Hello,

We build paint booths and finishing lines, and our customers want the robot delivered with the booth. Please design a floor-standing six-axis painting robot arm for us. We expect to fit 300 a year.

It must carry 13 kg, with the load's centre up to 80 mm in front of the tool face. It must reach at least 1.9 m from the shoulder axis to that face. To paint both ahead of and behind itself, it needs 90° of shoulder swing either way from upright and 260° at the elbow. The gun must tip at least 100° away from the line of the forearm. We need 90°/s at waist and shoulder, 115°/s at the elbow and 330°/s at each wrist axis. The tool face should return to a taught point within ±1 mm. If the power fails, the arm must hold its pose.

Solvent vapour is present in normal work, so the arm must be fit for zone 1 under IEC 60079. Hoses that hang beside the gun collect overspray and drip on the job. The gun takes paint, a paint return and four air lines, all in 6 mm tube, and a colour change should waste little paint. Air is available at 5 to 7 bar.

Our floor frames have four M20 studs on a 390 mm square. Our tool plates need six M5 threads on a 68 mm circle, a 4 mm dowel hole 8 mm deep on the same circle, and a 44.8 mm bore. Our cabinet supplies 220 V and drives 6.3 kW of motors in all.

The robot goes in through an 800 mm door and must stay under 430 kg for the hoist. Any motor must come out while the arm stands in the booth.

We know you as a machine works with a sand foundry. This volume will not carry metal moulds or press tools, and your fitters work with hand tools and a hoist.

Regards

# The design

**What the load asks of each axis**

The shoulder decides the size of everything. With 1,000 mm to the elbow, 1,010 mm to the wrist and 54 + 70 mm beyond it, the tool face stands 2,134 mm from the shoulder axis. The payload's centre is then at 2,214 mm and asks 13 × 9.81 × 2.214 = 282 N m. I estimate the links at another 830 N m, about 1,110 N m in all. That figure must be tested, because only about 60 N m remains under the drive's 1,170 N m rating.

At the elbow the payload asks 13 × 9.81 × 1.214 = 155 N m of 365 rated. The remaining 210 N m would lift the 38 kg or so beyond the elbow even if its centre hung 0.56 m out, and I expect it nearer.

**Links that pass side by side**

An elbow swing of 260° leaves the links 50° apart at each end. In one plane, a beam 255 mm wide and a forearm about 120 mm high would overlap to some 220 mm from the pivot. So the forearm passes beside the lower arm. The elbow housing's flank clears the valve box by 41 mm.

This puts the lower arm outboard of the shoulder drive. A far cheek therefore carries a second bearing, type 6012, on its other side. The bearing's outer ring slides in the cheek, so the reducer alone holds the arm endwise. The castings are 650 mm across, or about 690 mm with the conduit, and pass the door.

**A wrist with the hoses inside**

A compact wrist with hoses outside would put them in the spray. Three hollow roll axes, cranked in turn, let them run through. Two cranks of 45° tip the gun by only 90°; two of 60° give 120°. The six tubes and an earth lead form a bundle of about 20 mm, in a way that is 31 mm at its narrowest.

Motors at the wrist would be simpler, but three of 2.5 kg moved 0.8 m outward add 59 N m at the shoulder, which is all its margin. They sit in the elbow housing instead and drive through 16 × 3 mm steel tubes. Pinions of 20 teeth turn three nested gears of 68, and hollow bevel pairs take the motion round the cranks.

The load's lever at the roll drive is at most 94 + 150 = 244 mm, or 31 N m. The drive is rated at 42 N m, which leaves 11 N m for the wrist's own weight. At 31 N m the long tube winds up enough to turn the axis 0.22°. This is repeatable, but it shows when the load changes.

**Three main drives with a hole through the middle**

| Axis | Motor | Reduction | Rated / peak |
|---|---|---|---|
| Waist | 1.5 kW | 169:1 | 670 / 1,700 N m |
| Shoulder | 2.6 kW | 169:1 | 1,170 / 2,940 N m |
| Elbow | 1.0 kW | 136:1 | 365 / 1,090 N m |
| Roll | 0.4 kW | 40.8:1 | 42 / 60 N m |
| Bend | 0.4 kW | 27.2:1 | 27 / 60 N m |
| Flange | 0.4 kW | 17:1 | 17 / 51 N m |

Waist and shoulder share one bought cycloidal reducer with its own main bearings, and a spur pair sets the motor aside. At 3,000 rpm, 169:1 gives 106°/s. A steel sleeve of 54 mm bore carries the harness through the centre, which a motor on the axis would block. An idler moves the waist motor 218 mm off its axis, where it lifts straight out.

Nine M12 screws hold the lower arm to the shoulder reducer. At 60 kN each and a friction of 0.12 they carry 65 kN at 65 mm, or 4.2 kN m against the 2.94 kN m peak.

**Keeping vapour away from the motors**

Flameproof motors are heavier, and each extra kilogram at the elbow takes 10 N m of the 60 spare. The castings already enclose the motors, so I flush them with air. It enters the elbow housing by a tube, flows back through the three sleeves, and leaves at the base through a 5 mbar relief valve. A flow sensor and a pressure switch watch it. The purged room ends at the wrist motors' plate, as there is nothing electrical beyond. The pilot valves on the lower arm lie outside it and are intrinsically safe, as are the two sensors, and these circuits have a socket to themselves.

**Paint, air and cables**

The paint conduit climbs outside the purged room, through a guide behind the lower arm and over the elbow into the forearm. Its tubes come out to a flush valve, a regulator and a dump valve on a stainless rail, then dive into the wrist. Solvent enters at the flush valve and cleans the tubes beyond it. There is only one paint feed, so a new colour must also clear the length in the conduit.

The harness lies loose between clamps wherever it twists. A board under the shoulder's front cover joins the encoder cables and holds their backup cell. Bonding leads earth the valve box, the hose guide's cover and the gun.

**Castings, gears and sheet for 300 a year**

Sand casting suits the hollow links. The base and both gear cases are cast iron and the shoulder housing is ductile iron, with walls of about 11 mm in the housing. Beyond the shoulder mass counts, so the lower arm, elbow housing and forearm are A356 aluminium with walls of 5 to 7 mm. Walls are drafted, cores leave through openings that covers close, and faces stand proud for milling.

Gears are 16MnCr5, hobbed or milled and case hardened. Their seats are ground and their teeth are not; whether ±1 mm allows that is part of the repeatability test. Flat covers, panel and boxes are laser cut, and bent where needed. Hose guides and liners are milled acetal. Gaskets are cut with a steel-rule knife. Motors, reducers, gearboxes, bearings, seals, valves and gun are bought.

**When the waist runs away**

Stretched out, I estimate the arm at 236 kg m² about the waist. At 101°/s (1.77 rad/s) that is ½ × 236 × 1.77² = 370 J. A 20 mm soft steel pin meets a polyurethane buffer 1° past the range. The buffer takes about 150 J and the pin bends for the rest. The motor's rotor, and its push of up to 1,700 N m until the arm stands, come on top, so the pin's bend must still be worked out with both. The bent pin drops out over a pocket in the base and is renewed. The other axes have no hard stop and rely on the controller. At shoulder and elbow that is a miss: both must get buffered stops too, sized from their own runaway energy and the arm's fall; the elbow's will take some of the shoulder's 60 N m. The shoulder's must halt the arm before it meets the floor, so the controller's limit of 100° backward moves in toward the 90° asked.

**Building it and getting back in**

The main drives are built on the bench. Shoulder housing and base are joined, and the harness is drawn through before the floor plate closes. Lower arm, far cheek, elbow housing, wrist motors and forearm follow. The finished wrist slides in, and its shaft clamps are tightened through the front hose slot.

The waist motor leaves by the rear cover, the shoulder motor by the side cover and the elbow motor by its own cover. The shoulder motor's power socket reaches about 10 mm under the edge of the window, so the motor must first be turned on its pilot. The wrist motors come out rearward as a set and need nearly a metre behind the elbow. A motor takes its brake with it, so the arm is propped first. Two eyes take a spreader bar.

**Check against the brief**

- Payload 13 kg: rated torques cover it on estimate at elbow and wrist. At the shoulder it isn't shown: 60 N m is 5% of the rating, so the links' 830 N m must be worked out from weighed parts, with the new stops and covers.
- Reach 1.9 m: met, 2,134 mm.
- Shoulder 90° each way: met, the joint turns 124°. The controller must be set to stop it at 100° backward, before the hose guide meets the floor; the full 124° forward needs a pedestal.
- Elbow 260°: met by the links, 294°. Gun tip 100°: met, 120°. The paint conduit's slack at both ends of the shoulder's and elbow's swing is to be tested.
- Speeds: waist 101, shoulder 106 and elbow 130°/s meet the 90, 90 and 115°/s asked. The wrist's 330°/s is met by all three axes at once, and 368, 415 and 545°/s are reached one axis at a time. The bend motor must also follow roll, and the flange motor both. With gearboxes of 12:1 for bend and 8:1 for flange, each motor would need 4,488 rpm for moves in the same sense together. So bend has a gearbox of 8:1 and flange one of 5:1: their motors need 2 × 330 × 27.2 / 6 = 2,992 and 3 × 330 × 17 / 6 = 2,805 of their 3,000 rpm, and the rated torques are 27 and 17 N m. A load centred on the tool's axis asks 13 × 9.81 × 0.15 × sin 60° = 17 N m of bend and none of flange.
- Repeatability ±1 mm: to be tested. With the wrist tipped, gear play of 10′ on 155 mm and 16′ on 61 mm gives ±0.4 mm at the tool face, and the wrist motors' gearboxes and the main reducers add theirs. The flange axis has 27′, which adds to this at a gun mounted off centre.
- Holding pose: every motor has a brake. The shoulder's must hold 1,110 / 169 = 6.6 N m; to be tested.
- Zone 1: to be tested and certified. The backup cell and its board's capacitor keep the encoders live when the purge is off, so that circuit must be made intrinsically safe.
- Hoses beside the gun: missed. They run inside the wrist, but loop in the open from the tool face to the gun and over the valves. A smooth sheet cover, bonded to the gun and wiped before paint gathers on it, must enclose the loop there, and counts toward the 13 kg. Its shape has to clear the tubes' bends, and the wrist when the gun is tipped right back. The tubes over the valves need a cover of their own on the rail. Tube life under twisting is to be tested. Paint, return and four air lines: met, six 6 mm tubes reach the gun.
- Little paint wasted at a colour change: missed. The single paint feed in the conduit, which must be cleared each time, is the weak spot. Solvent must also enter at the foot of that feed and push the old colour back to its tank by the return, where a valve turns the solvent to waste before it reaches the paint. This costs time. How much, and how much paint is still lost, has to be worked out with the buyer's paint supply.
- Studs and tool plate: met, with four 22 mm holes on a 390 mm square, and six M5 on a 68 mm circle, a 4 mm dowel hole 8 mm deep and a 44.8 mm bore. 220 V and 6.3 kW: met, 6.3 kW.
- Door 800 mm: met, about 690 mm. Mass 430 kg: met on estimate, 386 kg with the gun.
- Motors out in place: met for waist, elbow and wrist, with the arm propped and the room behind the elbow named above. The shoulder motor's tight way out is to be tested.
- Air at 5 to 7 bar: met, but the gun and the pilot valves are rated for 7 bar, with nothing to spare. A regulator ahead of both must keep surges off them, and isn't in the model yet.
- No metal moulds or press tools: met; the gaskets need only steel-rule knives. 300 a year: the processes suit it.
- Hand tools and a hoist: missed at the press fits. Bearings and two wrist gears are press fits, the gears fitted warm, so the bench also needs a small press and an oven. This stays open: the works must have both before release, or the fits must change.

Two matters stay with the foundry. The A356 castings are ordered in temper T6, and hardness is checked before machining. The lower arm's wall beside the hub may hold shrinkage, so the first castings are sectioned or X-rayed. The foam under the elbow's back cover must be renewed each time that cover comes off.

The model that follows doesn't have the changes named above yet. Next come:

1. The stops at shoulder and elbow: the robot isn't released without them.
2. The covers at gun and valves, and the solvent inlet with its waste valve, to be settled with the buyer: release waits for both, as without them the drips and the wasted paint remain.
3. The intrinsically safe backup circuit for the encoders, which zone 1 needs before release, and the air regulator.

design.py (build123d, millimetres) builds the pieces and their assembly, and ends with product, the parts list, where each made piece names the folder of its shop programs. Its other words: bodies: what moves as one, the first standing still; joins: how the copies of a body hold; joints: a tree, each at 0 in the pose drawn; couples: gears, screws, belts and cables; cables: drawn only; order: each copy with the way it comes from, and how far; show: about six seconds of the product at work; stands: false if it is held, hung or bolted down; mounted: what a wall, door or bench holds; yearly: how many are made in a year; spec: the ratings, loads, sizes and flows of such a product; drives: what moves each axis; tools: tool points with their payload. Part 1 of 6:

FILE: design.py
"""Six-axis painting robot with a hollow three-roll wrist: 13 kg payload, 385 kg, purged."""

import math
from bisect import bisect
from dataclasses import dataclass, replace
from functools import cache
from itertools import accumulate, pairwise

from build123d import *


def sin(degrees):
    return math.sin(math.radians(degrees))


def cos(degrees):
    return math.cos(math.radians(degrees))


def tan(degrees):
    return math.tan(math.radians(degrees))


def polar(radius, angle, centre=(0, 0)):
    return centre[0] + radius * cos(angle), centre[1] + radius * sin(angle)


def circle_of(diameter, count, start=0):
    return [polar(diameter / 2, start + 360 * k / count) for k in range(count)]


def grid_of(xs, ys):
    return [(x, y) for x in xs for y in ys]


# ---------------------------------------------------------------- axes and pose
SHOULDER_AHEAD, SHOULDER_HEIGHT = 150, 467
LOWER_ARM, FOREARM = 1000, 1010
FOREARM_Y = 30  # plane of the forearm behind axis 1
WRIST_ANGLE, WRIST_LINK, WRIST_TIP = 60, 108.6, 70  # the link cranks axis 6 by 94 aside and 54 ahead
BASE_TURN, ARM_LEAN, FOREARM_DIP, WRIST_ROLL = -5, 3, 33, 10
BEAM_LEAN = 14  # the beam of the lower arm leans further than the line of its axes
WAIST_FACE, SHOULDER_FACE, ELBOW_FACE = 113, 170, 137  # output faces of the reducers: z, y and y
SHOULDER_MOTOR_TURN, ELBOW_MOTOR_TURN = -20, -31

ELBOW_SPOT = polar(LOWER_ARM, 90 + BEAM_LEAN - ARM_LEAN)
BASE = Location((0, 0, 0), (0, 0, BASE_TURN))
SIDE = Location(Plane.XZ)  # x rearward, y up, z toward the covers
ARM = SIDE * Location((-SHOULDER_AHEAD, SHOULDER_HEIGHT, 0), (0, 0, -BEAM_LEAN))  # y along the beam
DRIVE_1 = Location((0, 0, WAIST_FACE))  # a drive's z runs from its output face to its motor, which lies on its x
DRIVE_2 = SIDE * Location((-SHOULDER_AHEAD, SHOULDER_HEIGHT, -SHOULDER_FACE), (0, 0, SHOULDER_MOTOR_TURN))
DRIVE_3 = ARM * Location((*ELBOW_SPOT, -ELBOW_FACE), (0, 0, ELBOW_MOTOR_TURN)) * Rot(180, 0, 0)
AHEAD, ACROSS, UP = Vector(-cos(FOREARM_DIP), 0, -sin(FOREARM_DIP)), Vector(0, 1, 0), Vector(0, 0, 1)
OBLIQUE = AHEAD * cos(WRIST_ANGLE) - (ACROSS * cos(WRIST_ROLL) + ACROSS.cross(AHEAD) * sin(WRIST_ROLL)) * sin(WRIST_ANGLE)
FORE = Location(Plane((ARM * Pos(*ELBOW_SPOT, -FOREARM_Y)).position, AHEAD, ACROSS))  # x along the forearm, y to its top
OUTPUT_1, OUTPUT_2, OUTPUT_3 = BASE * DRIVE_1, ARM * Pos(0, 0, -SHOULDER_FACE), FORE * Pos(0, 0, ELBOW_FACE - FOREARM_Y)
KNEE_1 = FORE.position + AHEAD * FOREARM
KNEE_2 = KNEE_1 + OBLIQUE * WRIST_LINK


def leg(knee, way, other):
    """A wrist frame: z runs from the knee along one axis, x points to the side where the other axis leaves."""
    return Location(Plane(knee, other - way * other.dot(way), way))


ROOT, LINK = leg(KNEE_1, -AHEAD, OBLIQUE), leg(KNEE_1, OBLIQUE, -AHEAD)
LINK_END, TIP = leg(KNEE_2, -OBLIQUE, AHEAD), leg(KNEE_2, AHEAD, -OBLIQUE)
NEST, TOOL = leg(KNEE_1, -AHEAD, -ACROSS), leg(KNEE_2, AHEAD, ACROSS)  # ROOT and TIP, but square to the forearm
FLIP = Rot(180, 0, 0)

# ---------------------------------------------------------------- fits, screws and holes
SLIP, PRESS = 0.04, 0.04  # a pilot is this much under its bore, a pressed seat this much over
GEAR_FITS = (0.09, 0.06)  # bend and flange gear are pressed warm onto ground seats, against a shoulder; the weaker, the bend gear, grips 130 N m, twice its peak torque
HOUSING_SLIP = 0.02  # the tip housing slides onto its hub by hand
RUBBER_FIT = 1.2  # a grommet or cap is this much over its hole
WIDE_SLIP = 0.15  # for pilots in bores that are too wide for the boring head
BEARING_FIT, PIN_FIT, CUP_FIT = 0.025, 0.02, 0.03  # interference of a bearing, on one ring only; of a dowel; and of a drawn needle cup in aluminium
DIAMOND_PLAY, DIAMOND_LAND, DIAMOND_FLANK = 0.03, 1, 30  # a diamond pin beside a round dowel takes up an error of 0.09 or more in the distance of their holes
LEAD = 0.5  # lead-in chamfer
DRAFT = 2
GASKET_SHEET, GASKET = 1.5, 1.25  # as cut, and as squeezed
FOAM_SHEET = 6  # as cut
BACK_FOAM = 2  # as cut: closed-cell nitrile, which the back cover squeezes even along its top, where the wrist motors leave no room for a screw
PITCH = {3: 0.5, 4: 0.7, 5: 0.8, 6: 1, 8: 1.25, 10: 1.5, 12: 1.75, 16: 2, 20: 2.5}
CLEARANCE = {3: 3.4, 4: 4.5, 5: 5.5, 6: 6.6, 8: 9, 10: 11, 12: 13.5, 20: 22}
CAP_HEAD = {3: (5.5, 2.5), 4: (7, 3), 5: (8.5, 4), 6: (10, 5), 8: (13, 6), 10: (16, 8), 12: (18, 10)}  # ISO 4762: head, key
BUTTON_HEAD = {3: (5.7, 1.65, 2), 4: (7.6, 2.2, 2.5), 5: (9.5, 2.75, 3), 6: (10.5, 3.3, 4), 8: (14, 4.4, 5), 10: (17.5, 5.5, 6)}  # ISO 7380: head, height, key
SUNK_HEAD, SUNK_KEY = 2.24, {3: 2, 4: 2.5, 5: 3, 6: 4}  # ISO 10642: head over thread, key
CAPTIVE_WASHER = {10: (18, 1.6), 12: (24, 2.5)}  # DIN 6900: outside, thickness
DRILL_POINT, JIG_POINT = 140, 118
ZERO_PIN = 4


@dataclass(frozen=True)
class Holes:
    """Like holes. Each place lies where a screw's head bears, with z out of the work."""

    places: list
    d: float
    depth: float
    kind: str = "drill"  # or tap, ream, bore
    through: bool = False
    pitch: float = 0
    seat: tuple = None  # counterbore or spot face: diameter, height above the place
    sink: float = 0  # countersink or lead-in: diameter at the place
    point: float = DRILL_POINT

    @property
    def drill_d(self):
        return {"tap": round(self.d - self.pitch, 2), "ream": round(self.d) - (0.15 if self.d < 13 else 0.25)}.get(self.kind, self.d)

    @property
    def drill_depth(self):
        return self.depth + (0 if self.through else 2 * self.pitch)

    def moved(self, frame):
        return replace(self, places=[frame * place for place in self.places])


def at(spots, z, down=False):
    """Places on a face at height z that looks up, or down."""
    return [Pos(*spot[:2], z) * FLIP if down else Pos(*spot[:2], z) for spot in spots]


def around(radius, z, angles):
    """Places on a cylinder about z, looking outward."""
    return [Rot(0, 0, angle) * Location((radius, 0, z), (0, 90, 0)) for angle in angles]


def under(places, depth):
    return [place * Pos(0, 0, -depth) for place in places]


def facing(places):
    return [place * FLIP for place in places]


def within(frame, places):
    return [frame * place for place in places]


def tapped(places, size, depth, through=False, pitch=0, seat=None):
    return Holes(places, size, depth, "tap", through, pitch or PITCH[size], seat)


def clear(places, size, depth, seat=None):
    return Holes(places, CLEARANCE[size], depth, through=True, seat=seat)


def sunk(places, size, depth, above=0):
    head = round(SUNK_HEAD * size + 0.02, 2)
    return Holes(places, CLEARANCE[size], depth, through=True, sink=head, seat=(math.ceil(head * 2) / 2, above) if above else None)


def reamed(places, d, depth, through=False, point=DRILL_POINT):
    return Holes(places, d, depth, "ream", through, point=point)


def bored(places, d, depth, lead=0):
    return Holes(places, d, depth, "bore", sink=d + 2 * lead if lead else 0)


def counterbored(places, size, depth, above):
    return clear(places, size, depth, (CAP_HEAD[size][0] + 0.5, above))


def zero_hole(places, through=0):
    """Each axis has one in both its links, and stands at its zero when the gauge's pins enter the two"""
    return reamed(places, ZERO_PIN, through or ZERO_PIN, bool(through), JIG_POINT)


def drill(*groups):
    """Cuts groups of holes out of the part that is being built."""
    for holes in groups:
        r, above = holes.d / 2, holes.seat[1] if holes.seat else 0
        points = [(0, above), *([(holes.seat[0] / 2, above), (holes.seat[0] / 2, 0)] if holes.seat else [])]
        points += [(holes.sink / 2, 0), (r, r - holes.sink / 2)] if holes.sink else [(r, 0)]
        points.append((r, -holes.depth))
        if holes.through or holes.kind == "bore":
            points.append((0, -holes.depth))
        else:
            core = holes.drill_d / 2
            points += [(core, -holes.depth), (core, -holes.drill_depth)] if holes.kind == "tap" else []
            points.append((0, -holes.drill_depth - core / tan(holes.point / 2)))
        cutter = Solid.revolve(Face(Wire.make_polygon([(x, 0, z) for x, z in points])), 360, Axis.Z)
        add([place * cutter for place in holes.places], mode=Mode.SUBTRACT)


# ---------------------------------------------------------------- outlines and bodies
def rounded(corners):
    """The circles (x, y, r) that round a counter-clockwise polygon of corners (x, y, r); a hollow corner's r comes out negative."""
    circles = []
    for k, (x, y, r) in enumerate(corners):
        here = Vector(x, y)
        back, on = ((Vector(*corners[(k + step) % len(corners)][:2]) - here).normalized() for step in (-1, 1))
        centre = here + (back + on).normalized() * (r / sin(back.get_angle(on) / 2))
        circles.append((centre.X, centre.Y, math.copysign(r, on.cross(back).Z)))
    return circles


def oblong(x0, x1, y0, y1, r):
    return [(x0 + r, y0 + r, r), (x1 - r, y0 + r, r), (x1 - r, y1 - r, r), (x0 + r, y1 - r, r)]


def belt(circles, inset=0):
    """The closed wire that runs counter-clockwise round circles (x, y, r), and past the outside of those with a negative r."""
    circles = [(x, y, r - inset) for x, y, r in circles]
    if len(circles) == 1:
        return Pos(*circles[0][:2]) * Wire.make_circle(circles[0][2])
    ways = [math.degrees(math.atan2(y1 - y0, x1 - x0) - math.acos((r0 - r1) / math.hypot(x1 - x0, y1 - y0))) for (x0, y0, r0), (x1, y1, r1) in pairwise(circles + circles[:1])]
    edges = []
    for k, (x, y, r) in enumerate(circles):
        sweep = (ways[k] - ways[k - 1]) % 360 - (360 if r < 0 else 0)
        arc = [polar(r, ways[k - 1] + sweep * part, (x, y)) for part in (0, 0.5, 1)]
        *centre, radius = circles[(k + 1) % len(circles)]
        edges += [Edge.make_three_point_arc(*arc), Edge.make_line(arc[2], polar(radius, ways[k], centre))]
    return Wire(edges)


def patch(circles, z=0, inset=0):
    return Pos(0, 0, z) * Face(belt(circles, inset))


def block(circles, z0, z1, draft=0, edge=0, inset=0):
    """An outline drawn from z0 to z1, with draft, and with a radius on the edge where it ends."""
    with BuildPart() as body:
        extrude(patch(circles, 0, inset), abs(z1 - z0), taper=draft)
        if edge:
            fillet(faces().sort_by(Axis.Z)[-1].edges(), edge)
    return Pos(0, 0, z0) * (body.part if z1 > z0 else body.part.mirror(Plane.XY))


def swell(foot, top, z0, z1, full=0.85, inset=0, steps=7):
    """A dome from one outline to a smaller one: it rises steeply and rolls over."""
    sections = []
    for k in range(steps + 1):
        turn = 90 * full * k / steps
        part = 0.12 * k / steps + 0.88 * (1 - cos(turn)) / (1 - cos(90 * full))
        circles = [tuple(a + (b - a) * part for a, b in zip(p, q)) for p, q in zip(foot, top)]
        sections.append(Pos(0, 0, z0 + (z1 - z0) * sin(turn) / sin(90 * full)) * belt(circles, inset))
    return Solid.make_loft(sections)


def rod(d, z0, z1, spot=(0, 0)):
    return Solid.make_cylinder(d / 2, abs(z1 - z0), Plane((*spot[:2], min(z0, z1))))


def slab(z0, z1, size=900):
    return Solid.make_box(size, size, z1 - z0, Plane((-size / 2, -size / 2, z0)))


def steps(*rows):
    """The points (r, z) of a stepped face, from rows (diameter, from z, to z)."""
    return [(d / 2, z) for d, *ends in rows for z in ends]


def ring_profile(outside, inside=None, lead=LEAD):
    """The closed section of a turned piece, both sides given with z rising; square outer corners get a lead-in where there is room."""
    inside = inside or [(0, outside[0][1]), (0, outside[-1][1])]
    points, section = [Vector(*p) for p in outside + inside[::-1]], []
    for k, here in enumerate(points):
        back, on = points[k - 1] - here, points[(k + 1) % len(points)] - here
        size = min(lead, 0.4 * back.length, 0.4 * on.length)
        if here.X > 0 and size >= 0.19 and abs(back.dot(on)) < 1e-6 and on.cross(back).Z > 0:
            section += [here + way.normalized() * size for way in (back, on)]
        else:
            section.append(here)
    return [(p.X, p.Y) for p in section]


def upright(profile):
    """The sketch of a section (r, z), to be revolved about z."""
    return Face(Wire.make_polygon([(r, 0, z) for r, z in profile]))


def folded(path, thickness, radius):
    """The section of a bent sheet whose outer face follows the path, which turns left at each corner."""
    with BuildSketch() as section:
        with BuildLine():
            outer = FilletPolyline(*path, radius=radius + thickness)
            offset(outer, thickness, side=Side.LEFT, kind=Kind.INTERSECTION)
        make_face()
    return section.sketch


def spur_teeth(module, teeth, backlash):
    """The sketch of an involute spur gear of 20 degrees, with a tooth on +x."""
    pitch = module * teeth / 2
    base, root, tip = pitch * cos(20), pitch - 1.25 * module, pitch + module

    def half(r):
        roll = math.acos(min(base / r, 1))
        return math.degrees((math.pi * module / 2 - backlash) / (2 * pitch) + tan(20) - math.radians(20) - math.tan(roll) + roll)

    start, edges = max(base, root), []
    for k in range(teeth):
        middle = 360 * k / teeth
        rise, fall = ([polar(r, middle + side * half(r)) for r in (start, (start + tip) / 2, tip)] for side in (-1, 1))
        feet = [polar(root, middle + side * half(start)) for side in (-1, 1)]
        edges += [Edge.make_line(feet[0], rise[0]), Edge.make_line(fall[0], feet[1])] if start > root else []
        edges += [Edge.make_three_point_arc(*rise), Edge.make_line(rise[2], fall[2]), Edge.make_three_point_arc(*fall[::-1])]
        edges.append(Edge.make_line(feet[1], polar(root, middle + 360 / teeth - half(start))))
    return Face(Wire(edges))


def hexagon(flats, z=0):
    return Face(Wire.make_polygon([(*spot, z) for spot in circle_of(flats / cos(30), 6)]))


def oval_section(x, low, high, half, power):
    """A forearm section across x: from low to high in y, half wide in z, and the fuller the higher its power. Both halves lean in from the parting."""
    middle, radius, edges = (low + high) / 2, (high - low) / 2, []
    for side in (1, -1):
        lean = tan(DRAFT) * half * min(1, 2 * (power - 1.98))
        turns = [k * math.pi / 400 for k in range(401)]
        rise = [abs(math.sin(t)) ** (2 / power) if 0 < k < 400 else 0 for k, t in enumerate(turns)]
        fine = [Vector(x, middle + (radius - lean * r) * math.copysign(abs(math.cos(t)) ** (2 / power), math.cos(t)), side * half * r) for t, r in zip(turns, rise)]
        run = [0, *accumulate((b - a).length for a, b in pairwise(fine))]
        spots = [(bisect(run, s := run[-1] * k / 12) - 1, s) for k in range(1, 12)]
        points = [fine[0], *(fine[i] + (fine[i + 1] - fine[i]) * ((s - run[i]) / (run[i + 1] - run[i])) for i, s in spots), fine[-1]]
        ways = [Vector(0, -lean, way * side * half).normalized() * (run[-1] / 12) for way in (1, -1)]
        edges.append(Edge.make_spline(points, ways, parameters=list(range(13)), scale=False))
    return Wire(edges)


def evenly(rows, count):
    """Rows at even steps of their first number, on curves that pass through the given rows and never overshoot them."""
    rates = [[(v - u) / (b[0] - a[0]) for u, v in zip(a, b)] for a, b in pairwise(rows)]
    slopes = [rates[0], *([2 * p * q / (p + q) if p * q > 0 else 0 for p, q in zip(a, b)] for a, b in pairwise(rates)), rates[-1]]
    out = []
    for i in range(count):
        x = rows[0][0] + (rows[-1][0] - rows[0][0]) * i / (count - 1)
        k = min(bisect([row[0] for row in rows], x), len(rows) - 1) - 1
        step = rows[k + 1][0] - rows[k][0]
        t = (x - rows[k][0]) / step
        out.append([(1 + 2 * t) * (1 - t) ** 2 * a + t * (1 - t) ** 2 * step * p + t * t * (3 - 2 * t) * b + t * t * (t - 1) * step * q for a, b, p, q in zip(rows[k], rows[k + 1], slopes[k], slopes[k + 1])])
    return out


def seam(radius, z, arc=360):
    """The cutter for a V-groove, whose root has that radius, round z."""
    return Solid.revolve(upright([(radius, z), (radius + 5, z - 4), (radius + 5, z + 4)]), arc, Axis.Z)


def flat_piece(sketch, thickness, *holes):
    """A plate, washer or gasket, with its holes."""
    with BuildPart() as plate:
        extrude(sketch, thickness, dir=UP)
        drill(*holes)
    return plate.part


def turned_piece(profile, *holes, grooves=()):
    """Grooves are rows (diameter, from z, to z), on the outside."""
    with BuildPart() as piece:
        revolve(upright(profile), Axis.Z)
        for d, start, end in grooves:
            revolve(upright(steps((d, start, end), (d + 20, end, start))), Axis.Z, mode=Mode.SUBTRACT)
        drill(*holes)
    return piece.part


# ---------------------------------------------------------------- main drives: hollow cycloidal reducer, spur pair, servo motor
@dataclass(frozen=True)
class Drive:
    ratio: float
    length: float
    output_d: float
    output_spots: list
    output_screw: int
    output_pin: tuple  # radius and angle
    case_d: float
    flange: tuple  # diameter, from, to
    case_circle: float
    case_screw: int
    bore: float
    sleeve: tuple  # outside, bore, seal's outside
    hub: tuple  # centre gear: diameter, pilot for the wheel, bolt circle, screw
    module: float
    teeth: tuple  # pinion, wheel
    width: float
    cavity: tuple  # diameter, floor
    motor_face: float
    motor: tuple  # square, pilot, pilot's height, bolt circle, screw, flange thickness
    shaft: tuple  # diameter, key, keyway's depth in the hub, end screw, washer
    inlet: tuple  # for grease, in the gear case's rim: radius, z, slant, length
    idler: int = 0  # teeth of a gear between pinion and wheel

    @property
    def offset(self):
        return self.module * (sum(self.teeth) / 2 + self.idler)

    @property
    def idler_spot(self):
        return self.module * (self.teeth[1] + self.idler) / 2, 0

    @property
    def wheel_z(self):
        return self.length + 3

    @property
    def case_spots(self):
        return circle_of(self.case_circle, 12, 15)

    @property
    def motor_spots(self):
        return [(self.offset + x, y) for x, y in circle_of(self.motor[3], 4, 45)]

    @property
    def bosses(self):
        """In the gear cavity, under the motor's two inner screws: their threads stay blind."""
        return [block([(*spot, self.motor[4] + 2)], self.cavity[1] + 1, self.wheel_z + self.width + 3, 3) for spot in self.motor_spots[1:3]]

    @property
    def wheel_spots(self):
        return circle_of(self.hub[2], 6)

    @property
    def pin_place(self):
        return Rot(0, 0, self.output_pin[1]) * Pos(self.output_pin[0], 0, 0)

    @property
    def sleeve_spots(self):
        return circle_of(self.bore + 3 * SLEEVE_SCREW, 3, 60)

    @property
    def collar_d(self):
        return self.bore + 2 * SLEEVE_RIM


# Axes 1 and 2 share the large drive, axis 3 has the small one
LARGE = Drive(ratio=36.75, length=73, output_d=160, output_spots=circle_of(130, 9), output_screw=12, output_pin=(65, 20), case_d=199, flange=(250, 30, 52),
              case_circle=230, case_screw=10, bore=76, sleeve=(60, 54, 80), hub=(110, 84, 97, 6), module=2, teeth=(20, 92), width=16, cavity=(194, 101), motor_face=113,
              motor=(130, 110, 5, 145, 8, 10), shaft=(19, 6, 2.8, 6, 22), inlet=(153.5, 60, 14, 60))
WAIST = replace(LARGE, idler=53)  # an idler sets its motor back under the rear cover, where it lifts straight out
SMALL = Drive(ratio=32.54, length=68, output_d=135, output_spots=[polar(52, group + side) for group in (15, 135, 255) for side in (-11, 11)], output_screw=10,
              output_pin=(52, 195), case_d=176, flange=(222, 28, 48), case_circle=202, case_screw=8, bore=60, sleeve=(45, 40, 62), hub=(90, 66, 78, 5), module=1.5,
              teeth=(22, 92), width=14, cavity=(168, 93), motor_face=105, motor=(80, 70, 3, 90, 6, 8), shaft=(16, 5, 2.3, 5, 18), inlet=(119.5, 57, 24, 42))
OUTPUT_PILOT, OUTPUT_THREAD, DOWEL, DOWEL_LENGTH = 3, 20, 8, 20
SLEEVE_COLLAR, SLEEVE_SEAT, SLEEVE_END, SEAL_WIDTH, CORD = (0.2, 4), 18, 7, 8, 3  # the collar lies a little under the output's face: from, to
SLEEVE_RIM, SLEEVE_SCREW, SLEEVE_RING_AT = 13, 4, 13  # the collar's width and screws; the O-ring in the sleeve's pilot
PINION_LENGTH, PINION_RECESS, PINION_GAP, KEY_LENGTH = 25, 6, 1, 16
CASE_SCREW = 35
MOTOR_CORD, MOTOR_CORD_RECESS = 1.5, 1.2  # the O-ring round a motor's pilot
BACKLASH = 0.04  # of each gear, in modules
GREASE_PLUG, WRIST_PLUG = (10, 1, 8), (8, 1, 8)  # DIN 906: thread, pitch, length; drawn without their taper
GREASE_THREAD, GREASE_WAY, GREASE_IN, GREASE_OUT = 16, 5, 180, 30  # depth of a port; the drilling to the spur gears; angles of inlet and outlet, both outside the purged room
GREASE_SINK, GREASE_FLAT = 5.5, oblong(-10, 6, -7, 7, 4)  # every plug lies so deep; there the elbow's steep inlet starts on a cast flat
WAIST_MOTOR, SHOULDER_MOTOR, ELBOW_MOTOR = 158, 235, 152  # lengths with brake and encoder


def grease_inlet(drive):
    """New grease enters beside the spur gears, and drives the old through the cycloid stage to the outlet in the reducer's case."""
    radius, z, slant, length = drive.inlet
    places = [Rot(0, 0, GREASE_IN) * Location((radius, 0, z), (0, 90 + slant, 0))]
    return tapped(places, GREASE_PLUG[0], GREASE_THREAD, pitch=GREASE_PLUG[1]), Holes(under(places, GREASE_THREAD), GREASE_WAY, length - GREASE_THREAD, through=True)


def grease_outlet(drive):
    outside, start, end = drive.flange
    return tapped(around(outside / 2, (start + end) / 2, [GREASE_OUT]), GREASE_PLUG[0], GREASE_THREAD, pitch=GREASE_PLUG[1])


def make_reducer_case(drive):
    outside, start, end = drive.flange
    pilot, groove = drive.case_d - WIDE_SLIP, drive.case_d - 1.6 * CORD
    profile = ring_profile(steps((drive.case_d, 6, start), (outside, start, end), (pilot, end, end + 4), (groove, end + 4, end + 8), (pilot, end + 8, drive.length)),
                           steps((drive.output_d + 0.4, 6, drive.length - 6.8), (drive.hub[0] + 1, drive.length - 6.8, drive.length)), 0.3)
    return turned_piece(profile, clear(at(drive.case_spots, start, down=True), drive.case_screw, end - start), grease_outlet(drive))


def output_threads(drive):
    return tapped(at(drive.output_spots, 0, down=True), drive.output_screw, OUTPUT_THREAD)


def sleeve_threads(drive):
    return tapped(at(drive.sleeve_spots, SLEEVE_COLLAR[1], down=True), SLEEVE_SCREW, 8)


def input_threads(drive):
    return tapped(at(drive.wheel_spots, drive.wheel_z), drive.hub[3], 9.8, through=True)


def rotor_thread(drive):
    return tapped(at([(0, 0)], PINION_RECESS + 0.5, down=True), drive.shaft[3], 14)


def make_reducer_output(drive):
    profile = ring_profile(steps((drive.output_d - SLIP, 0, drive.length - 7)), steps((drive.collar_d + 1, 0, SLEEVE_COLLAR[1]), (drive.bore, SLEEVE_COLLAR[1], drive.length - 7)))
    return turned_piece(profile, output_threads(drive), sleeve_threads(drive), reamed([drive.pin_place * FLIP], DOWEL, DOWEL_LENGTH / 2 + 1))


def make_reducer_input(drive):
    head, top = drive.length - 6.8, drive.wheel_z + 6
    profile = ring_profile(steps((drive.bore - 0.1, 20, head), (drive.hub[0], head, drive.wheel_z), (drive.hub[1] - SLIP, drive.wheel_z, top)), steps((drive.sleeve[0] + 6, 20, top)))
    return turned_piece(profile, input_threads(drive))


def sleeve_profile(drive):
    """The harness runs through this sleeve, which slides into the output and is screwed to it."""
    outside, bore, _ = drive.sleeve
    end = drive.motor_face + SLEEVE_END
    return ring_profile(steps((drive.collar_d, *SLEEVE_COLLAR), (drive.bore - SLIP, SLEEVE_COLLAR[1], SLEEVE_SEAT), (outside, SLEEVE_SEAT, end)), steps((bore, SLEEVE_COLLAR[0], end)), 0.8)


def sleeve_groove(drive):
    return drive.bore - 1.6 * CORD, SLEEVE_RING_AT - 2, SLEEVE_RING_AT + 2


def sleeve_holes(drive):
    return sunk(at(drive.sleeve_spots, SLEEVE_COLLAR[0], down=True), SLEEVE_SCREW, SLEEVE_COLLAR[1] - SLEEVE_COLLAR[0])


def make_cable_sleeve(drive):
    return turned_piece(sleeve_profile(drive), sleeve_holes(drive), grooves=[sleeve_groove(drive)])


def wheel_holes(drive):
    return clear(at(drive.wheel_spots, drive.width), drive.hub[3], drive.width)


def gear_blank(module, teeth, width, inside):
    return ring_profile(steps((module * (teeth + 2), 0, width)), inside, 0.4)


def wheel_profile(drive):
    return gear_blank(drive.module, drive.teeth[1], drive.width, steps((drive.hub[1], 0, drive.width)))


def pinion_profile(drive):
    return gear_blank(drive.module, drive.teeth[0], PINION_LENGTH, steps((drive.shaft[4] + 1, 0, PINION_RECESS), (drive.shaft[0], PINION_RECESS, PINION_LENGTH)))


def make_centre_wheel(drive):
    with BuildPart() as wheel:
        revolve(upright(wheel_profile(drive)), Axis.Z)
        extrude(spur_teeth(drive.module, drive.teeth[1], BACKLASH * drive.module), drive.width, dir=UP, mode=Mode.INTERSECT)
        drill(wheel_holes(drive))
    return wheel.part


def make_pinion(drive):
    shaft, key, depth = drive.shaft[:3]
    with BuildPart() as pinion:
        revolve(upright(pinion_profile(drive)), Axis.Z)
        extrude(spur_teeth(drive.module, drive.teeth[0], BACKLASH * drive.module), PINION_LENGTH, dir=UP, mode=Mode.INTERSECT)
        with BuildSketch():
            Rectangle(shaft / 2 + depth, key, align=(Align.MIN, Align.CENTER))
        extrude(amount=PINION_LENGTH, mode=Mode.SUBTRACT)
    return pinion.part


def pinion_place(drive):
    """Half a pitch round, so that a gap faces the wheel's tooth."""
    return Location((drive.offset, 0, drive.wheel_z - PINION_GAP), (0, 0, 180 / drive.teeth[0]))


def motor_place(drive):
    return Pos(drive.offset, 0, drive.motor_face)


def socket_places(drive, length):
    """A motor's sockets for power with brake, and for the encoder, their mouths looking along +x: on its side, or on the waist's motor beside its encoder, to pass the rear window."""
    square = drive.motor[0]
    x, y, below = (30, 48, 15) if drive.idler else (square / 2 + 10, square / 5, 38)
    return [Location((x, side * y, length - below), (0, 90, 0)) for side in (1, -1)]


def make_motor_case(drive, length):
    square, pilot, height, circle, screw, flange = drive.motor
    with BuildPart() as motor:
        add(block(oblong(-square / 2, square / 2, -square / 2, square / 2, square / 12), 0, flange))
        with BuildSketch(Plane.XY.offset(flange)):  # stator and brake, their corners cut away for the screws
            Rectangle(square, square)
            Rectangle(circle - 2.4 * screw, circle - 2.4 * screw, rotation=45, mode=Mode.INTERSECT)
        extrude(amount=length - flange - 22)
        add(block([(0, 0, square * 0.275)], length - 22, length, edge=4))  # encoder
        add(rod(pilot - SLIP, -height, 0))
        for place, d in zip(socket_places(drive, length), (20, 16)):
            add(place * rod(d, -30, 0))
        add([rod(drive.shaft[0] + 6.1, -height, length - 30), rod(square / 2 + 1, 20, length - 60)], mode=Mode.SUBTRACT)
        drill(clear(at(circle_of(circle, 4, 45), flange), screw, flange))
    return motor.part


def make_motor_rotor(drive, length):
    """In the pinion's frame."""
    shaft, face, end = drive.shaft[0], drive.motor_face - drive.wheel_z + PINION_GAP, PINION_RECESS + 0.5
    with BuildPart() as rotor:
        revolve(upright(ring_profile(steps((shaft - 0.01, end, PINION_LENGTH), (shaft + 6, PINION_LENGTH, face + length - 30.2)))), Axis.Z)
        add(rod(drive.motor[0] / 2, face + 21, face + length - 61))  # its magnets
        add(key_place(drive) * make_key(drive.shaft[1]), mode=Mode.SUBTRACT)
        drill(rotor_thread(drive))
    return rotor.part


def key_place(drive):
    shaft, key, depth = drive.shaft[:3]
    return Location((shaft / 2 + depth - 0.2 - key, 0, (PINION_RECESS + PINION_LENGTH) / 2), (0, 90, 0))


def motor_ring_place(drive):
    return motor_place(drive) * Pos(0, 0, -MOTOR_CORD_RECESS / 2)


def make_key(width, length=KEY_LENGTH):
    with BuildPart() as key:  # DIN 6885 A
        with BuildSketch():
            SlotOverall(length, width)
        extrude(amount=width)
    return key.part


def output_seat(drive, thickness, seat_height):
    """What a link needs to sit on a reducer's output, in the drive's frame: pilot, diamond pin's hole and screw holes."""
    screws = clear(at(drive.output_spots, -thickness, down=True), drive.output_screw, thickness, (CAPTIVE_WASHER[drive.output_screw][0] + 1, seat_height))
    return bored(at([(0, 0)], OUTPUT_PILOT), drive.output_d, OUTPUT_PILOT, LEAD), reamed([drive.pin_place], DOWEL - PIN_FIT, DOWEL_LENGTH / 2), screws


def reducer_seat(drive):
    """The reducer's side of a gear case, in the drive's frame."""
    face, floor = drive.flange[2], IDLER_AT if drive.idler else drive.length + 1
    return bored(at([(0, 0)], face, down=True), drive.case_d, floor - face, 1), tapped(at(drive.case_spots, face, down=True), drive.case_screw, CASE_SCREW - face + drive.flange[1] + 2 * PITCH[drive.case_screw])


def motor_seat(drive):
    """The motor's side of a gear case: its pilot, the pinion's room, the seal's seat, the sleeve's hole, screws and the O-ring's recess."""
    face, wall = drive.motor_face, drive.motor_face - drive.cavity[1]
    floor = IDLER_FLOOR if drive.idler else drive.length + 0.5  # the pinion's room runs out into the idler's pocket or the reducer's seat, and leaves no skin between them
    motor, middle = (at([(x, 0)], face) for x in (drive.offset, 0))
    return (bored(under(motor, MOTOR_CORD_RECESS), drive.motor[1], drive.motor[2] + 0.5 - MOTOR_CORD_RECESS, 0.3), bored(motor, drive.module * (drive.teeth[0] + 2) + 3, face - floor),
            bored(middle, drive.sleeve[2], SEAL_WIDTH + 0.5, 1), bored(middle, drive.sleeve[0] + 4, wall + 1),
            tapped(at(drive.motor_spots, face), drive.motor[4], drive.motor[4] + 4), bored(motor, drive.motor[1] + 4, MOTOR_CORD_RECESS))


GEAR_CASE_SEAT, SPIGOT_HEIGHT = 74, 2.5  # the face that the shoulder housing sits on
GEAR_CASE_RING, GEAR_CASE_DOWELS = ([polar(137, angle) for angle in angles] for angles in ((72, 114, 156, 204, 246, 288), (93, 267)))
GEAR_CASE_SCREW, GEAR_CASE_GRIP = 10, 11
GEAR_CASE_DOWEL_HOLES = reamed(at(GEAR_CASE_DOWELS, GEAR_CASE_SEAT), DOWEL - PIN_FIT, DOWEL_LENGTH / 2)
# P-clips squeeze the harness at both ends of each length that twists: its leads bundle to 29 at the waist and to 24 at the shoulder. Bore, and from the loop's axis to the screw
WAIST_CLIP, SHOULDER_CLIP = (28, 23), (22, 20)
CLIP_WIDTH, CLIP_BAND, CLIP_LINER, CLIP_SCREW = 15, 1, 1.8, 6
POST_RADIUS, POST_FLATS, POST_STUD, CASE_POST, ARM_POST = 102, 10, 8, 70, 45  # the clips' posts


@dataclass(frozen=True)
class GearCase:
    """It carries a large reducer and its motor, and is screwed into the shoulder housing; in the drive's frame."""

    drive: Drive
    flange: list
    body: list
    spots: list
    post_angle: float

    @property
    def spigot(self):
        return [(x, y, r + 2) for x, y, r in self.body]

    @property
    def screws(self):
        face = GEAR_CASE_SEAT - GEAR_CASE_GRIP
        return clear(at(self.spots, face, down=True), GEAR_CASE_SCREW, GEAR_CASE_GRIP, (17.5, face - self.drive.flange[2]))

    @property
    def post(self):
        return tapped(at([polar(POST_RADIUS, self.post_angle)], self.drive.motor_face), CLIP_SCREW, POST_STUD + 2)


WAIST_CASE = GearCase(WAIST, [(0, 0, 152), (282, -72, 28), (282, 72, 28)], [(0, 0, 110), (180, -73, 21), (270, -52, 16), (270, 52, 16), (180, 73, 21)],
                      GEAR_CASE_RING + grid_of([120], (-118, 118)) + grid_of([290], (-84, 84)), 209)
SHOULDER_CASE = GearCase(LARGE, [(0, 0, 152), (185, -60, 32), (185, 60, 32)], [(0, 0, 110), (160, -48, 24), (160, 48, 24)], GEAR_CASE_RING + grid_of([120], (-102, 102)) + grid_of([201], (-62, 62)), 270)
WAIST_ZERO_ANGLE = 265
WAIST_CASE_ZERO = zero_hole(around(WAIST_CASE.flange[0][2], GEAR_CASE_SEAT - GEAR_CASE_GRIP, [WAIST_ZERO_ANGLE]))
# The waist's stop pin slides into its hole beside the idler, and a set screw in the rim holds it: diameter, length, depth of its hole
STOP_RADIUS, STOP_ANGLE, STOP_PIN, STOP_SCREW = 194, 22, (20, 75, 47), (8, 16)
STOP_SPOT = polar(STOP_RADIUS, STOP_ANGLE)
STOP_PIN_HOLE = reamed(at([STOP_SPOT], WAIST.flange[2], down=True), STOP_PIN[0], STOP_PIN[2])
STOP_SCREW_PLACE = Location((STOP_SPOT[0], STOP_SPOT[1] + STOP_PIN[0] / 2 + STOP_SCREW[1], GEAR_CASE_SEAT - GEAR_CASE_GRIP), (-90, 0, 0))
STOP_SCREW_HOLES = Holes(under([STOP_SCREW_PLACE], -24), CLEARANCE[STOP_SCREW[0]], 22), tapped(under([STOP_SCREW_PLACE], -2), STOP_SCREW[0], STOP_SCREW[1] + 3, True)
# The idler slides from the reducer's side into a cored pocket; its pin is pressed in from above, clamps the bearing on a boss, and lies under the edge of the motor
IDLER_BEARING, IDLER_AT, IDLER_FLOOR = (17, 40, 17.5), 75.5, 74.5  # 3203
IDLER_POCKET = [(*spot, 60) for spot in (WAIST.idler_spot, (30, 0))]
IDLER_HUB, IDLER_LIP, IDLER_BOSS, IDLER_HEAD, IDLER_NOSE = 52, 2.5, 22, 25, 11
IDLER_BORE = IDLER_BEARING[1] - 0.012  # M6: the outer ring turns under its load
IDLER_PLACE, IDLER_TOP, IDLER_JOURNAL = Pos(*WAIST.idler_spot, 0), IDLER_AT + IDLER_BEARING[2], IDLER_BEARING[0] - 0.01
IDLER = ring_profile(steps((WAIST.module * (WAIST.idler + 2), WAIST.wheel_z, WAIST.wheel_z + WAIST.width), (IDLER_HUB, WAIST.wheel_z + WAIST.width, IDLER_TOP + IDLER_LIP)),
                     steps((IDLER_BORE, WAIST.wheel_z, IDLER_TOP), (IDLER_BEARING[1] - 4, IDLER_TOP, IDLER_TOP + IDLER_LIP)), 0.4)
IDLER_PIN = ring_profile(steps((IDLER_JOURNAL, IDLER_AT - IDLER_NOSE, IDLER_TOP), (IDLER_BOSS, IDLER_TOP, WAIST.cavity[1]), (IDLER_HEAD + PRESS, WAIST.cavity[1], WAIST.motor_face - 0.2)))
IDLER_PIN_THREAD = tapped(at([(0, 0)], WAIST.motor_face - 0.2), 8, 12)  # for a puller
IDLER_HOLES = bored(at([WAIST.idler_spot], WAIST.motor_face), IDLER_HEAD, WAIST.motor_face - WAIST.cavity[1] + 1, LEAD), reamed(at([WAIST.idler_spot], IDLER_AT), IDLER_BEARING[0], IDLER_NOSE + 2)


def gear_case_casting(case, stock=0):
    drive, face = case.drive, case.drive.flange[2]
    with BuildPart() as casting:
        add(block(case.flange, face, GEAR_CASE_SEAT + stock, DRAFT))
        add(block(case.body, GEAR_CASE_SEAT - 1, drive.motor_face + stock, DRAFT))
        add(block(case.spigot, GEAR_CASE_SEAT - 1, GEAR_CASE_SEAT + SPIGOT_HEIGHT))
        if stock:
            add(block(case.flange, face, face - stock))
        add(block([(0, 0, drive.cavity[0] / 2)], face - 4, drive.cavity[1], 1.2, 3), mode=Mode.SUBTRACT)
        if drive.idler:
            add(block(IDLER_POCKET, IDLER_FLOOR, drive.cavity[1]), mode=Mode.SUBTRACT)
            add(IDLER_PLACE * rod(IDLER_BOSS, IDLER_FLOOR - 1, IDLER_AT + stock))
        add(drive.bosses)
    return casting.part


def make_gear_case(case):
    with BuildPart() as casting:
        add(gear_case_casting(case))
        drill(*reducer_seat(case.drive), *motor_seat(case.drive), *grease_inlet(case.drive), case.screws, case.post, GEAR_CASE_DOWEL_HOLES)
        if case is WAIST_CASE:
            drill(*IDLER_HOLES, STOP_PIN_HOLE, *STOP_SCREW_HOLES, WAIST_CASE_ZERO)
    return casting.part


def make_idler():
    with BuildPart() as idler:
        revolve(upright(IDLER), Axis.Z)
        extrude(spur_teeth(WAIST.module, WAIST.idler, BACKLASH * WAIST.module), WAIST.motor_face, dir=UP, mode=Mode.INTERSECT)
    return idler.part


def make_idler_pin():
    return turned_piece(IDLER_PIN, IDLER_PIN_THREAD)


def gear_case_threads(case, frame):
    """The shoulder housing's holes for one gear case."""
    seat = at(case.spots, GEAR_CASE_SEAT, down=True)
    return tapped(within(frame, seat), GEAR_CASE_SCREW, 17), reamed(within(frame, at(GEAR_CASE_DOWELS, GEAR_CASE_SEAT, down=True)), DOWEL, DOWEL_LENGTH / 2 + 1)


# ---------------------------------------------------------------- base
FOOT_HEIGHT, FOOT_SQUARE, FOOT_ROUND, ANCHOR_PITCH = 48, 450, 480, 390
ANCHOR, ANCHOR_SEAT = 20, (39, 2)  # four holes of 22 with spot faces
DRUM = [(213, FOOT_HEIGHT - 1), (210, 128), (172, 131), (169, 161), (158, 161), (156, 110), (95, 110)]  # drum and neck, r and z
DRUM_ROUNDS = (12, 6, 3, 3, 6)
DRUM_ROOM = [(196, -4), (193, 112), (176, 113), (168, 95), (100, 95), (88, 87)]
WAIST_WALL, WAIST_CABLE_HOLE = 24, 60
FLOOR_PLATE, FLOOR_PLATE_THICKNESS, FLOOR_RECESS, FLOOR_SPOTS = 430, 4, 6, circle_of(414, 24)  # the screws stand close, on the gasket's middle, so that the thin plate seals between them
PLUG_FACE, PLUG_HEIGHT, PLUG_PLATE, PLUG_WINDOW = 226, 84, (256, 62, 8), (220, 40)  # connector plate at the back, out of the lower arm's plane
PLUG_SPOTS = grid_of((-120, 12, 120), (-25.5, 25.5))
# name: place, thread, height, mouth
PORTS = {"Signal socket": ((32, 0), 25, 24, 20), "Air inlet": ((59, 11), 12, 22, 8), "Purge inlet": ((59, -11), 12, 22, 8), "Purge vent": ((81, -11), 12, 36, 8), "Pressure switch": ((103, -11), 12, 44, 6),
         "Barrier socket": ((103, 11), 12, 16, 8)}  # the intrinsically safe circuits have this last one to themselves, 55 from the signal socket
PORT_PITCH = 1.5
POWER_SPOT, POWER_CUT_OUT, POWER_SPOTS, POWER_FLANGE = (-52, 0), oblong(-41, 41, -17.5, 17.5, 4), grid_of((-51.5, 51.5), (-16, 16)), 4  # bulkhead housing of size 16 B
# The waist's stop: a lug with a buffer on each flank, which the pin meets 1 degree past the range. Of the 370 J of a runaway at full speed and reach
# the buffer takes 150; then the soft pin bends, at 35 kN. To renew it, the waist is turned until it stands over a pocket in the drum, where it drops out
LUG_HALF, LUG_ENDS = 21, (120, 163)
LUG, LUG_TURN = oblong(-207, -163, -LUG_HALF, LUG_HALF, 4), Rot(0, 0, STOP_ANGLE)
PIN_POCKET, PIN_POCKET_TURN, PIN_POCKET_FLOOR, PIN_POCKET_WALL = oblong(175, 240, -30, 30, 12), Rot(0, 0, 120), FOOT_HEIGHT + 2, 12
BUFFER, BUFFER_X, BUFFER_HEIGHT = (30, 25, 8, 12), -187, 147.5  # diameter, height, stud, stud's length
BUFFER_PLACES = [LUG_TURN * Location((BUFFER_X, side * (LUG_HALF - (BUFFER_HEIGHT - LUG_ENDS[0]) * tan(DRAFT)), BUFFER_HEIGHT), (side * (DRAFT - 90), 0, 0)) for side in (-1, 1)]
GREASE_NOTCH, GREASE_NOTCH_FLOOR = oblong(145, 185, -16, 16, 4), 142  # in the neck: the waist's grease outlet is reached here
EARTH_BOSS, EARTH_SCREW = (16, 3), 6  # faced and left bare: diameter and height; thread
EARTH_PLACE, BASE_CLIP_PLACE = (Location((*spot, DRUM_ROOM[3][1] - EARTH_BOSS[1]), (180, 0, turn)) for spot, turn in (((100, -90), 0), ((118, WAIST_CLIP[1]), -90)))  # under the drum's ceiling
BOND_PLACE = Pos(203, 152, FOOT_HEIGHT + EARTH_BOSS[1])  # outside, for the booth's bonding lead
PLUG_FRAME = Location(Plane((PLUG_FACE, 0, PLUG_HEIGHT), ACROSS, (1, 0, 0)))
FOOT = oblong(-FOOT_SQUARE / 2, FOOT_SQUARE / 2, -FOOT_SQUARE / 2, FOOT_SQUARE / 2, 28)
PLUG_BOSS = oblong(158, PLUG_FACE + 5, -PLUG_PLATE[0] / 2 - 6, PLUG_PLATE[0] / 2 + 6, 6)
PLUG_OUTLINE = oblong(-PLUG_PLATE[0] / 2, PLUG_PLATE[0] / 2, -PLUG_PLATE[1] / 2, PLUG_PLATE[1] / 2, 6)
PLUG_OPENING = oblong(-PLUG_WINDOW[0] / 2, PLUG_WINDOW[0] / 2, -PLUG_WINDOW[1] / 2, PLUG_WINDOW[1] / 2, 12)
ANCHOR_HOLES = clear(at(circle_of(ANCHOR_PITCH / cos(45), 4, 45), FOOT_HEIGHT - ANCHOR_SEAT[1]), ANCHOR, FOOT_HEIGHT - ANCHOR_SEAT[1], (ANCHOR_SEAT[0], ANCHOR_SEAT[1] + 1))
BASE_SEAT = [holes.moved(DRIVE_1) for holes in output_seat(LARGE, WAIST_WALL, 4)]
BASE_CABLE_HOLE = bored(at([(0, 0)], WAIST_FACE), WAIST_CABLE_HOLE, WAIST_WALL + 4, 2)
FLOOR_SEAT = bored(at([(0, 0)], 0, down=True), FLOOR_PLATE + 2, FLOOR_RECESS)
FLOOR_THREADS = tapped(at(FLOOR_SPOTS, FLOOR_RECESS, down=True), 5, 11)
PLUG_THREADS = tapped(within(PLUG_FRAME, at(PLUG_SPOTS, 0)), 5, 11)
BUFFER_THREADS = tapped(BUFFER_PLACES, BUFFER[2], BUFFER[3] + 2)
BASE_BOSS_THREADS = tapped([EARTH_PLACE, BASE_CLIP_PLACE, BOND_PLACE], EARTH_SCREW, 10)
BASE_ZERO = zero_hole(around(DRUM[3][0] + 1.5, DRUM[3][1] - 10, [WAIST_ZERO_ANGLE]))


def softened(points, radii):
    """A closed section (r, z) with radii on the corners that follow the first."""
    with BuildSketch() as section:
        Polygon(*points, align=None)
        for point, radius in zip(points[1:], radii):
            fillet(vertices().sort_by_distance(point)[0], radius)
    return Plane.XZ * section.sketch


def earth_boss(stock):
    return block([(0, 0, EARTH_BOSS[0] / 2 + 0.5)], -EARTH_BOSS[1] - 1, stock, 7)


def base_outer(stock=0):
    top = WAIST_FACE + OUTPUT_PILOT + stock
    with BuildPart() as outer:
        add(block(FOOT, 0, FOOT_HEIGHT, DRAFT, 4))
        add(block([(0, 0, FOOT_ROUND / 2)], 0, FOOT_HEIGHT, DRAFT, 4))
        revolve(softened([*DRUM, (DRUM[-1][0] - 1, top), (0, top), (0, DRUM[0][1])], DRUM_ROUNDS), Axis.Z)
        add(block(PLUG_BOSS, 0, PLUG_HEIGHT + PLUG_PLATE[1] / 2 + 4, 1))
        add(block(oblong(PLUG_FACE + stock, PLUG_FACE + 40, -PLUG_PLATE[0], PLUG_PLATE[0], 1), FOOT_HEIGHT, 130), mode=Mode.SUBTRACT)
        add([LUG_TURN * block(LUG, *LUG_ENDS, DRAFT), BOND_PLACE * earth_boss(stock)])
        add([Rot(0, 0, GREASE_OUT) * block(GREASE_NOTCH, LUG_ENDS[1], GREASE_NOTCH_FLOOR, 3), PIN_POCKET_TURN * block(PIN_POCKET, DRUM[2][1] + 2, PIN_POCKET_FLOOR, DRAFT)], mode=Mode.SUBTRACT)
        if stock:
            add([block(outline, 0, -stock) for outline in (FOOT, [(0, 0, FOOT_ROUND / 2)], PLUG_BOSS)])
    return outer.part


def base_room(stock=0):
    with BuildPart() as room:
        revolve(softened([*DRUM_ROOM, (0, DRUM_ROOM[-1][1]), (0, DRUM_ROOM[0][1])], (6, 5, 6, 10)), Axis.Z)
        add([place * earth_boss(stock) for place in (EARTH_PLACE, BASE_CLIP_PLACE)], mode=Mode.SUBTRACT)
        add(PIN_POCKET_TURN * block(PIN_POCKET, DRUM[2][1], PIN_POCKET_FLOOR - PIN_POCKET_WALL, DRAFT, 8, -PIN_POCKET_WALL), mode=Mode.SUBTRACT)
    return room.part


def base_window():
    return PLUG_FRAME * block(PLUG_OPENING, -50, 3) + PLUG_FRAME * block(PLUG_OPENING, -75, -50) - rod(2 * DRUM_ROOM[2][0] + 8, 0, DRUM[1][1])

def make_base():
    with BuildPart() as base:
        add(base_outer())
        add([base_room(), base_window()], mode=Mode.SUBTRACT)
        drill(ANCHOR_HOLES, *BASE_SEAT, BASE_CABLE_HOLE, FLOOR_SEAT, FLOOR_THREADS, PLUG_THREADS, BUFFER_THREADS, BASE_BOSS_THREADS, BASE_ZERO)
    return base.part


FLOOR_PLATE_PLACE = BASE * Pos(0, 0, FLOOR_RECESS - GASKET) * FLIP
FLOOR_PLATE_HOLES = sunk(at(FLOOR_SPOTS, FLOOR_PLATE_THICKNESS), 5, FLOOR_PLATE_THICKNESS)
PLUG_PLATE_HOLES = [clear(at(PLUG_SPOTS, PLUG_PLATE[2]), 5, PLUG_PLATE[2]), tapped(within(Pos(*POWER_SPOT), at(POWER_SPOTS, PLUG_PLATE[2])), 4, PLUG_PLATE[2], True),
                    *(tapped(at([spot for spot, thread, *_ in PORTS.values() if thread == d], PLUG_PLATE[2]), d, PLUG_PLATE[2], True, PORT_PITCH) for d in (25, 12))]


def make_floor_plate():
    return flat_piece(patch([(0, 0, FLOOR_PLATE / 2)]), FLOOR_PLATE_THICKNESS, FLOOR_PLATE_HOLES)


def make_connector_plate():
    return flat_piece(patch(PLUG_OUTLINE) - Pos(*POWER_SPOT) * patch(POWER_CUT_OUT), PLUG_PLATE[2], *PLUG_PLATE_HOLES)


# ---------------------------------------------------------------- shoulder housing, in the frame SIDE
PARTING, NEAR_FACE = 90, 175
FAR_FACE = GEAR_CASE_SEAT - SHOULDER_FACE
UNDERSIDE, DECK, TUB_SIDE = WAIST_FACE + GEAR_CASE_SEAT, 407, 156
IRON_WALL = 11
EGG = [(-220, 400, 95), (70, 350, 65), (-30, 476, 127), (-168, 380, 262), (-234, 498, 140)]
EGG_NEAR = [(-222, 400, 86), (38, 345, 54), (-5, 462, 90), (-195, 410, 206), (-243, 503, 112)]
EGG_FAR = [(-200, 400, 88), (70, 350, 58), (-30, 470, 120), (-140, 380, 243), (-188, 484, 138)]
TUB = rounded([(-215, 204, 20), (346, 204, 24), (353, 338, 24), (308, 403, 16), (70, 403.5, 300), (-215, 396, 20)])
TUB_NEAR = rounded([(-208, 212, 20), (318, 212, 24), (327, 300, 20), (298, 324, 16), (60, 398, 150), (-208, 390, 20)])
TUB_FOOT = oblong(-213, 316, 205, 296, 20)  # carries the far cheek and the waist's gear case
TUB_BAND, TUB_BAND_HEIGHT = rounded([(-150, 214, 12), (164, 214, 16), (158, 266, 40), (104, 330, 30), (-150, 330, 12)]), 4  # the side swells round the waist, and blends out behind it
CHIN, CHIN_ROOT = oblong(-336, -130, 180, 450, 46), oblong(-300, -130, 200, 450, 46)
HOOD = [(-288, 228, 48), (-180, 228, 48), (-164, 320, 30), (162, 420, -304), (-243, 505, 104), (-636, 390, -305), (-306, 320, 30)]
HOOD_SPOTS = [(-328, 450), (-156, 450), (-324, 309), (-146, 309)]
HOOD_WINDOW = [(-270, 244, 30), (-196, 244, 30), (-243, 505, 72)]
BULGE = rounded([(-131, 290, 20), (60, 290, 60), (98, 380, 100), (80, 556, 44), (-131, 556, 18)])
BULGE_TOP = rounded([(-56, 316, 40), (40, 316, 40), (58, 380, 90), (46, 518, 44), (-56, 518, 10)])  # its tight corner runs up from the screw as a crease
BULGE_CROWN = [(-4, 480, 37), (2, 358, 37)]
BULGE_SPOTS = [(-116, 541), (-104, 305), (52, 536), (66, 322)]
BULGE_WINDOW = oblong(-118, 62, 326, 526, 34)  # the shoulder's motor comes out here
REAR_OUTLINE, REAR_WINDOW = oblong(134, 302, -86, 86, 22), oblong(148, 288, -69, 69, 12)  # on the deck, over the waist's motor: x and y
REAR_SPOTS = grid_of((147, 289), (-73, 73))
DECK_FRAME = SIDE.inverse() * Pos(0, 0, DECK)
EYE_X, EYE_SEAT, EYE_Z, EYE_BOSS = -155, 644, 72, 36
TRANSPORT_SPOT, TRANSPORT_FACE = (-356, 530), 166  # threads for transport brackets, closed by screws
SOCKET_SPOT, SOCKET_FACE, SOCKET_PAD = (304, 368), 132, [(-30, 4, 12), (0, 0, 13)]
BRIDGE = rounded([(-200, 204, 20), (-18, 204, 20), (-58, 283, 24), (-146, 283, 24)])  # the far cheek reaches under the lower arm
BRIDGE_SPOTS, BRIDGE_DOWELS, BRIDGE_SCREW = [(-152, 236), (-64, 236), (-106, 252)], [(-166, 222), (-48, 222)], 12
COVER_SCREW = 6
ON_1, ON_2 = SIDE.inverse() * DRIVE_1, SIDE.inverse() * DRIVE_2
SHOULDER_NEAR_THREADS = tapped(at(HOOD_SPOTS + BULGE_SPOTS, NEAR_FACE), COVER_SCREW, 14)
SHOULDER_PAD_THREADS = tapped(at([TRANSPORT_SPOT], TRANSPORT_FACE) + at([SOCKET_SPOT], SOCKET_FACE), 10, 15, seat=(20, 8))
SHOULDER_DECK_THREADS = tapped(within(DECK_FRAME, at(REAR_SPOTS, 0)), COVER_SCREW, 14)
EYE_PLACE = Location((EYE_X, EYE_SEAT, EYE_Z), (-90, 0, 0))
EYE_THREAD = tapped([EYE_PLACE], 12, 32)
BRIDGE_HOLES = tapped(at(BRIDGE_SPOTS, -TUB_SIDE, down=True), BRIDGE_SCREW, 22), reamed(at(BRIDGE_DOWELS, -TUB_SIDE, down=True), DOWEL, DOWEL_LENGTH / 2 + 1)


def sloped(foot, top, z0, z1, inset=0):
    return Solid.make_loft([Pos(0, 0, z0) * belt(foot, inset), Pos(0, 0, z1) * belt(top, inset)], ruled=True)
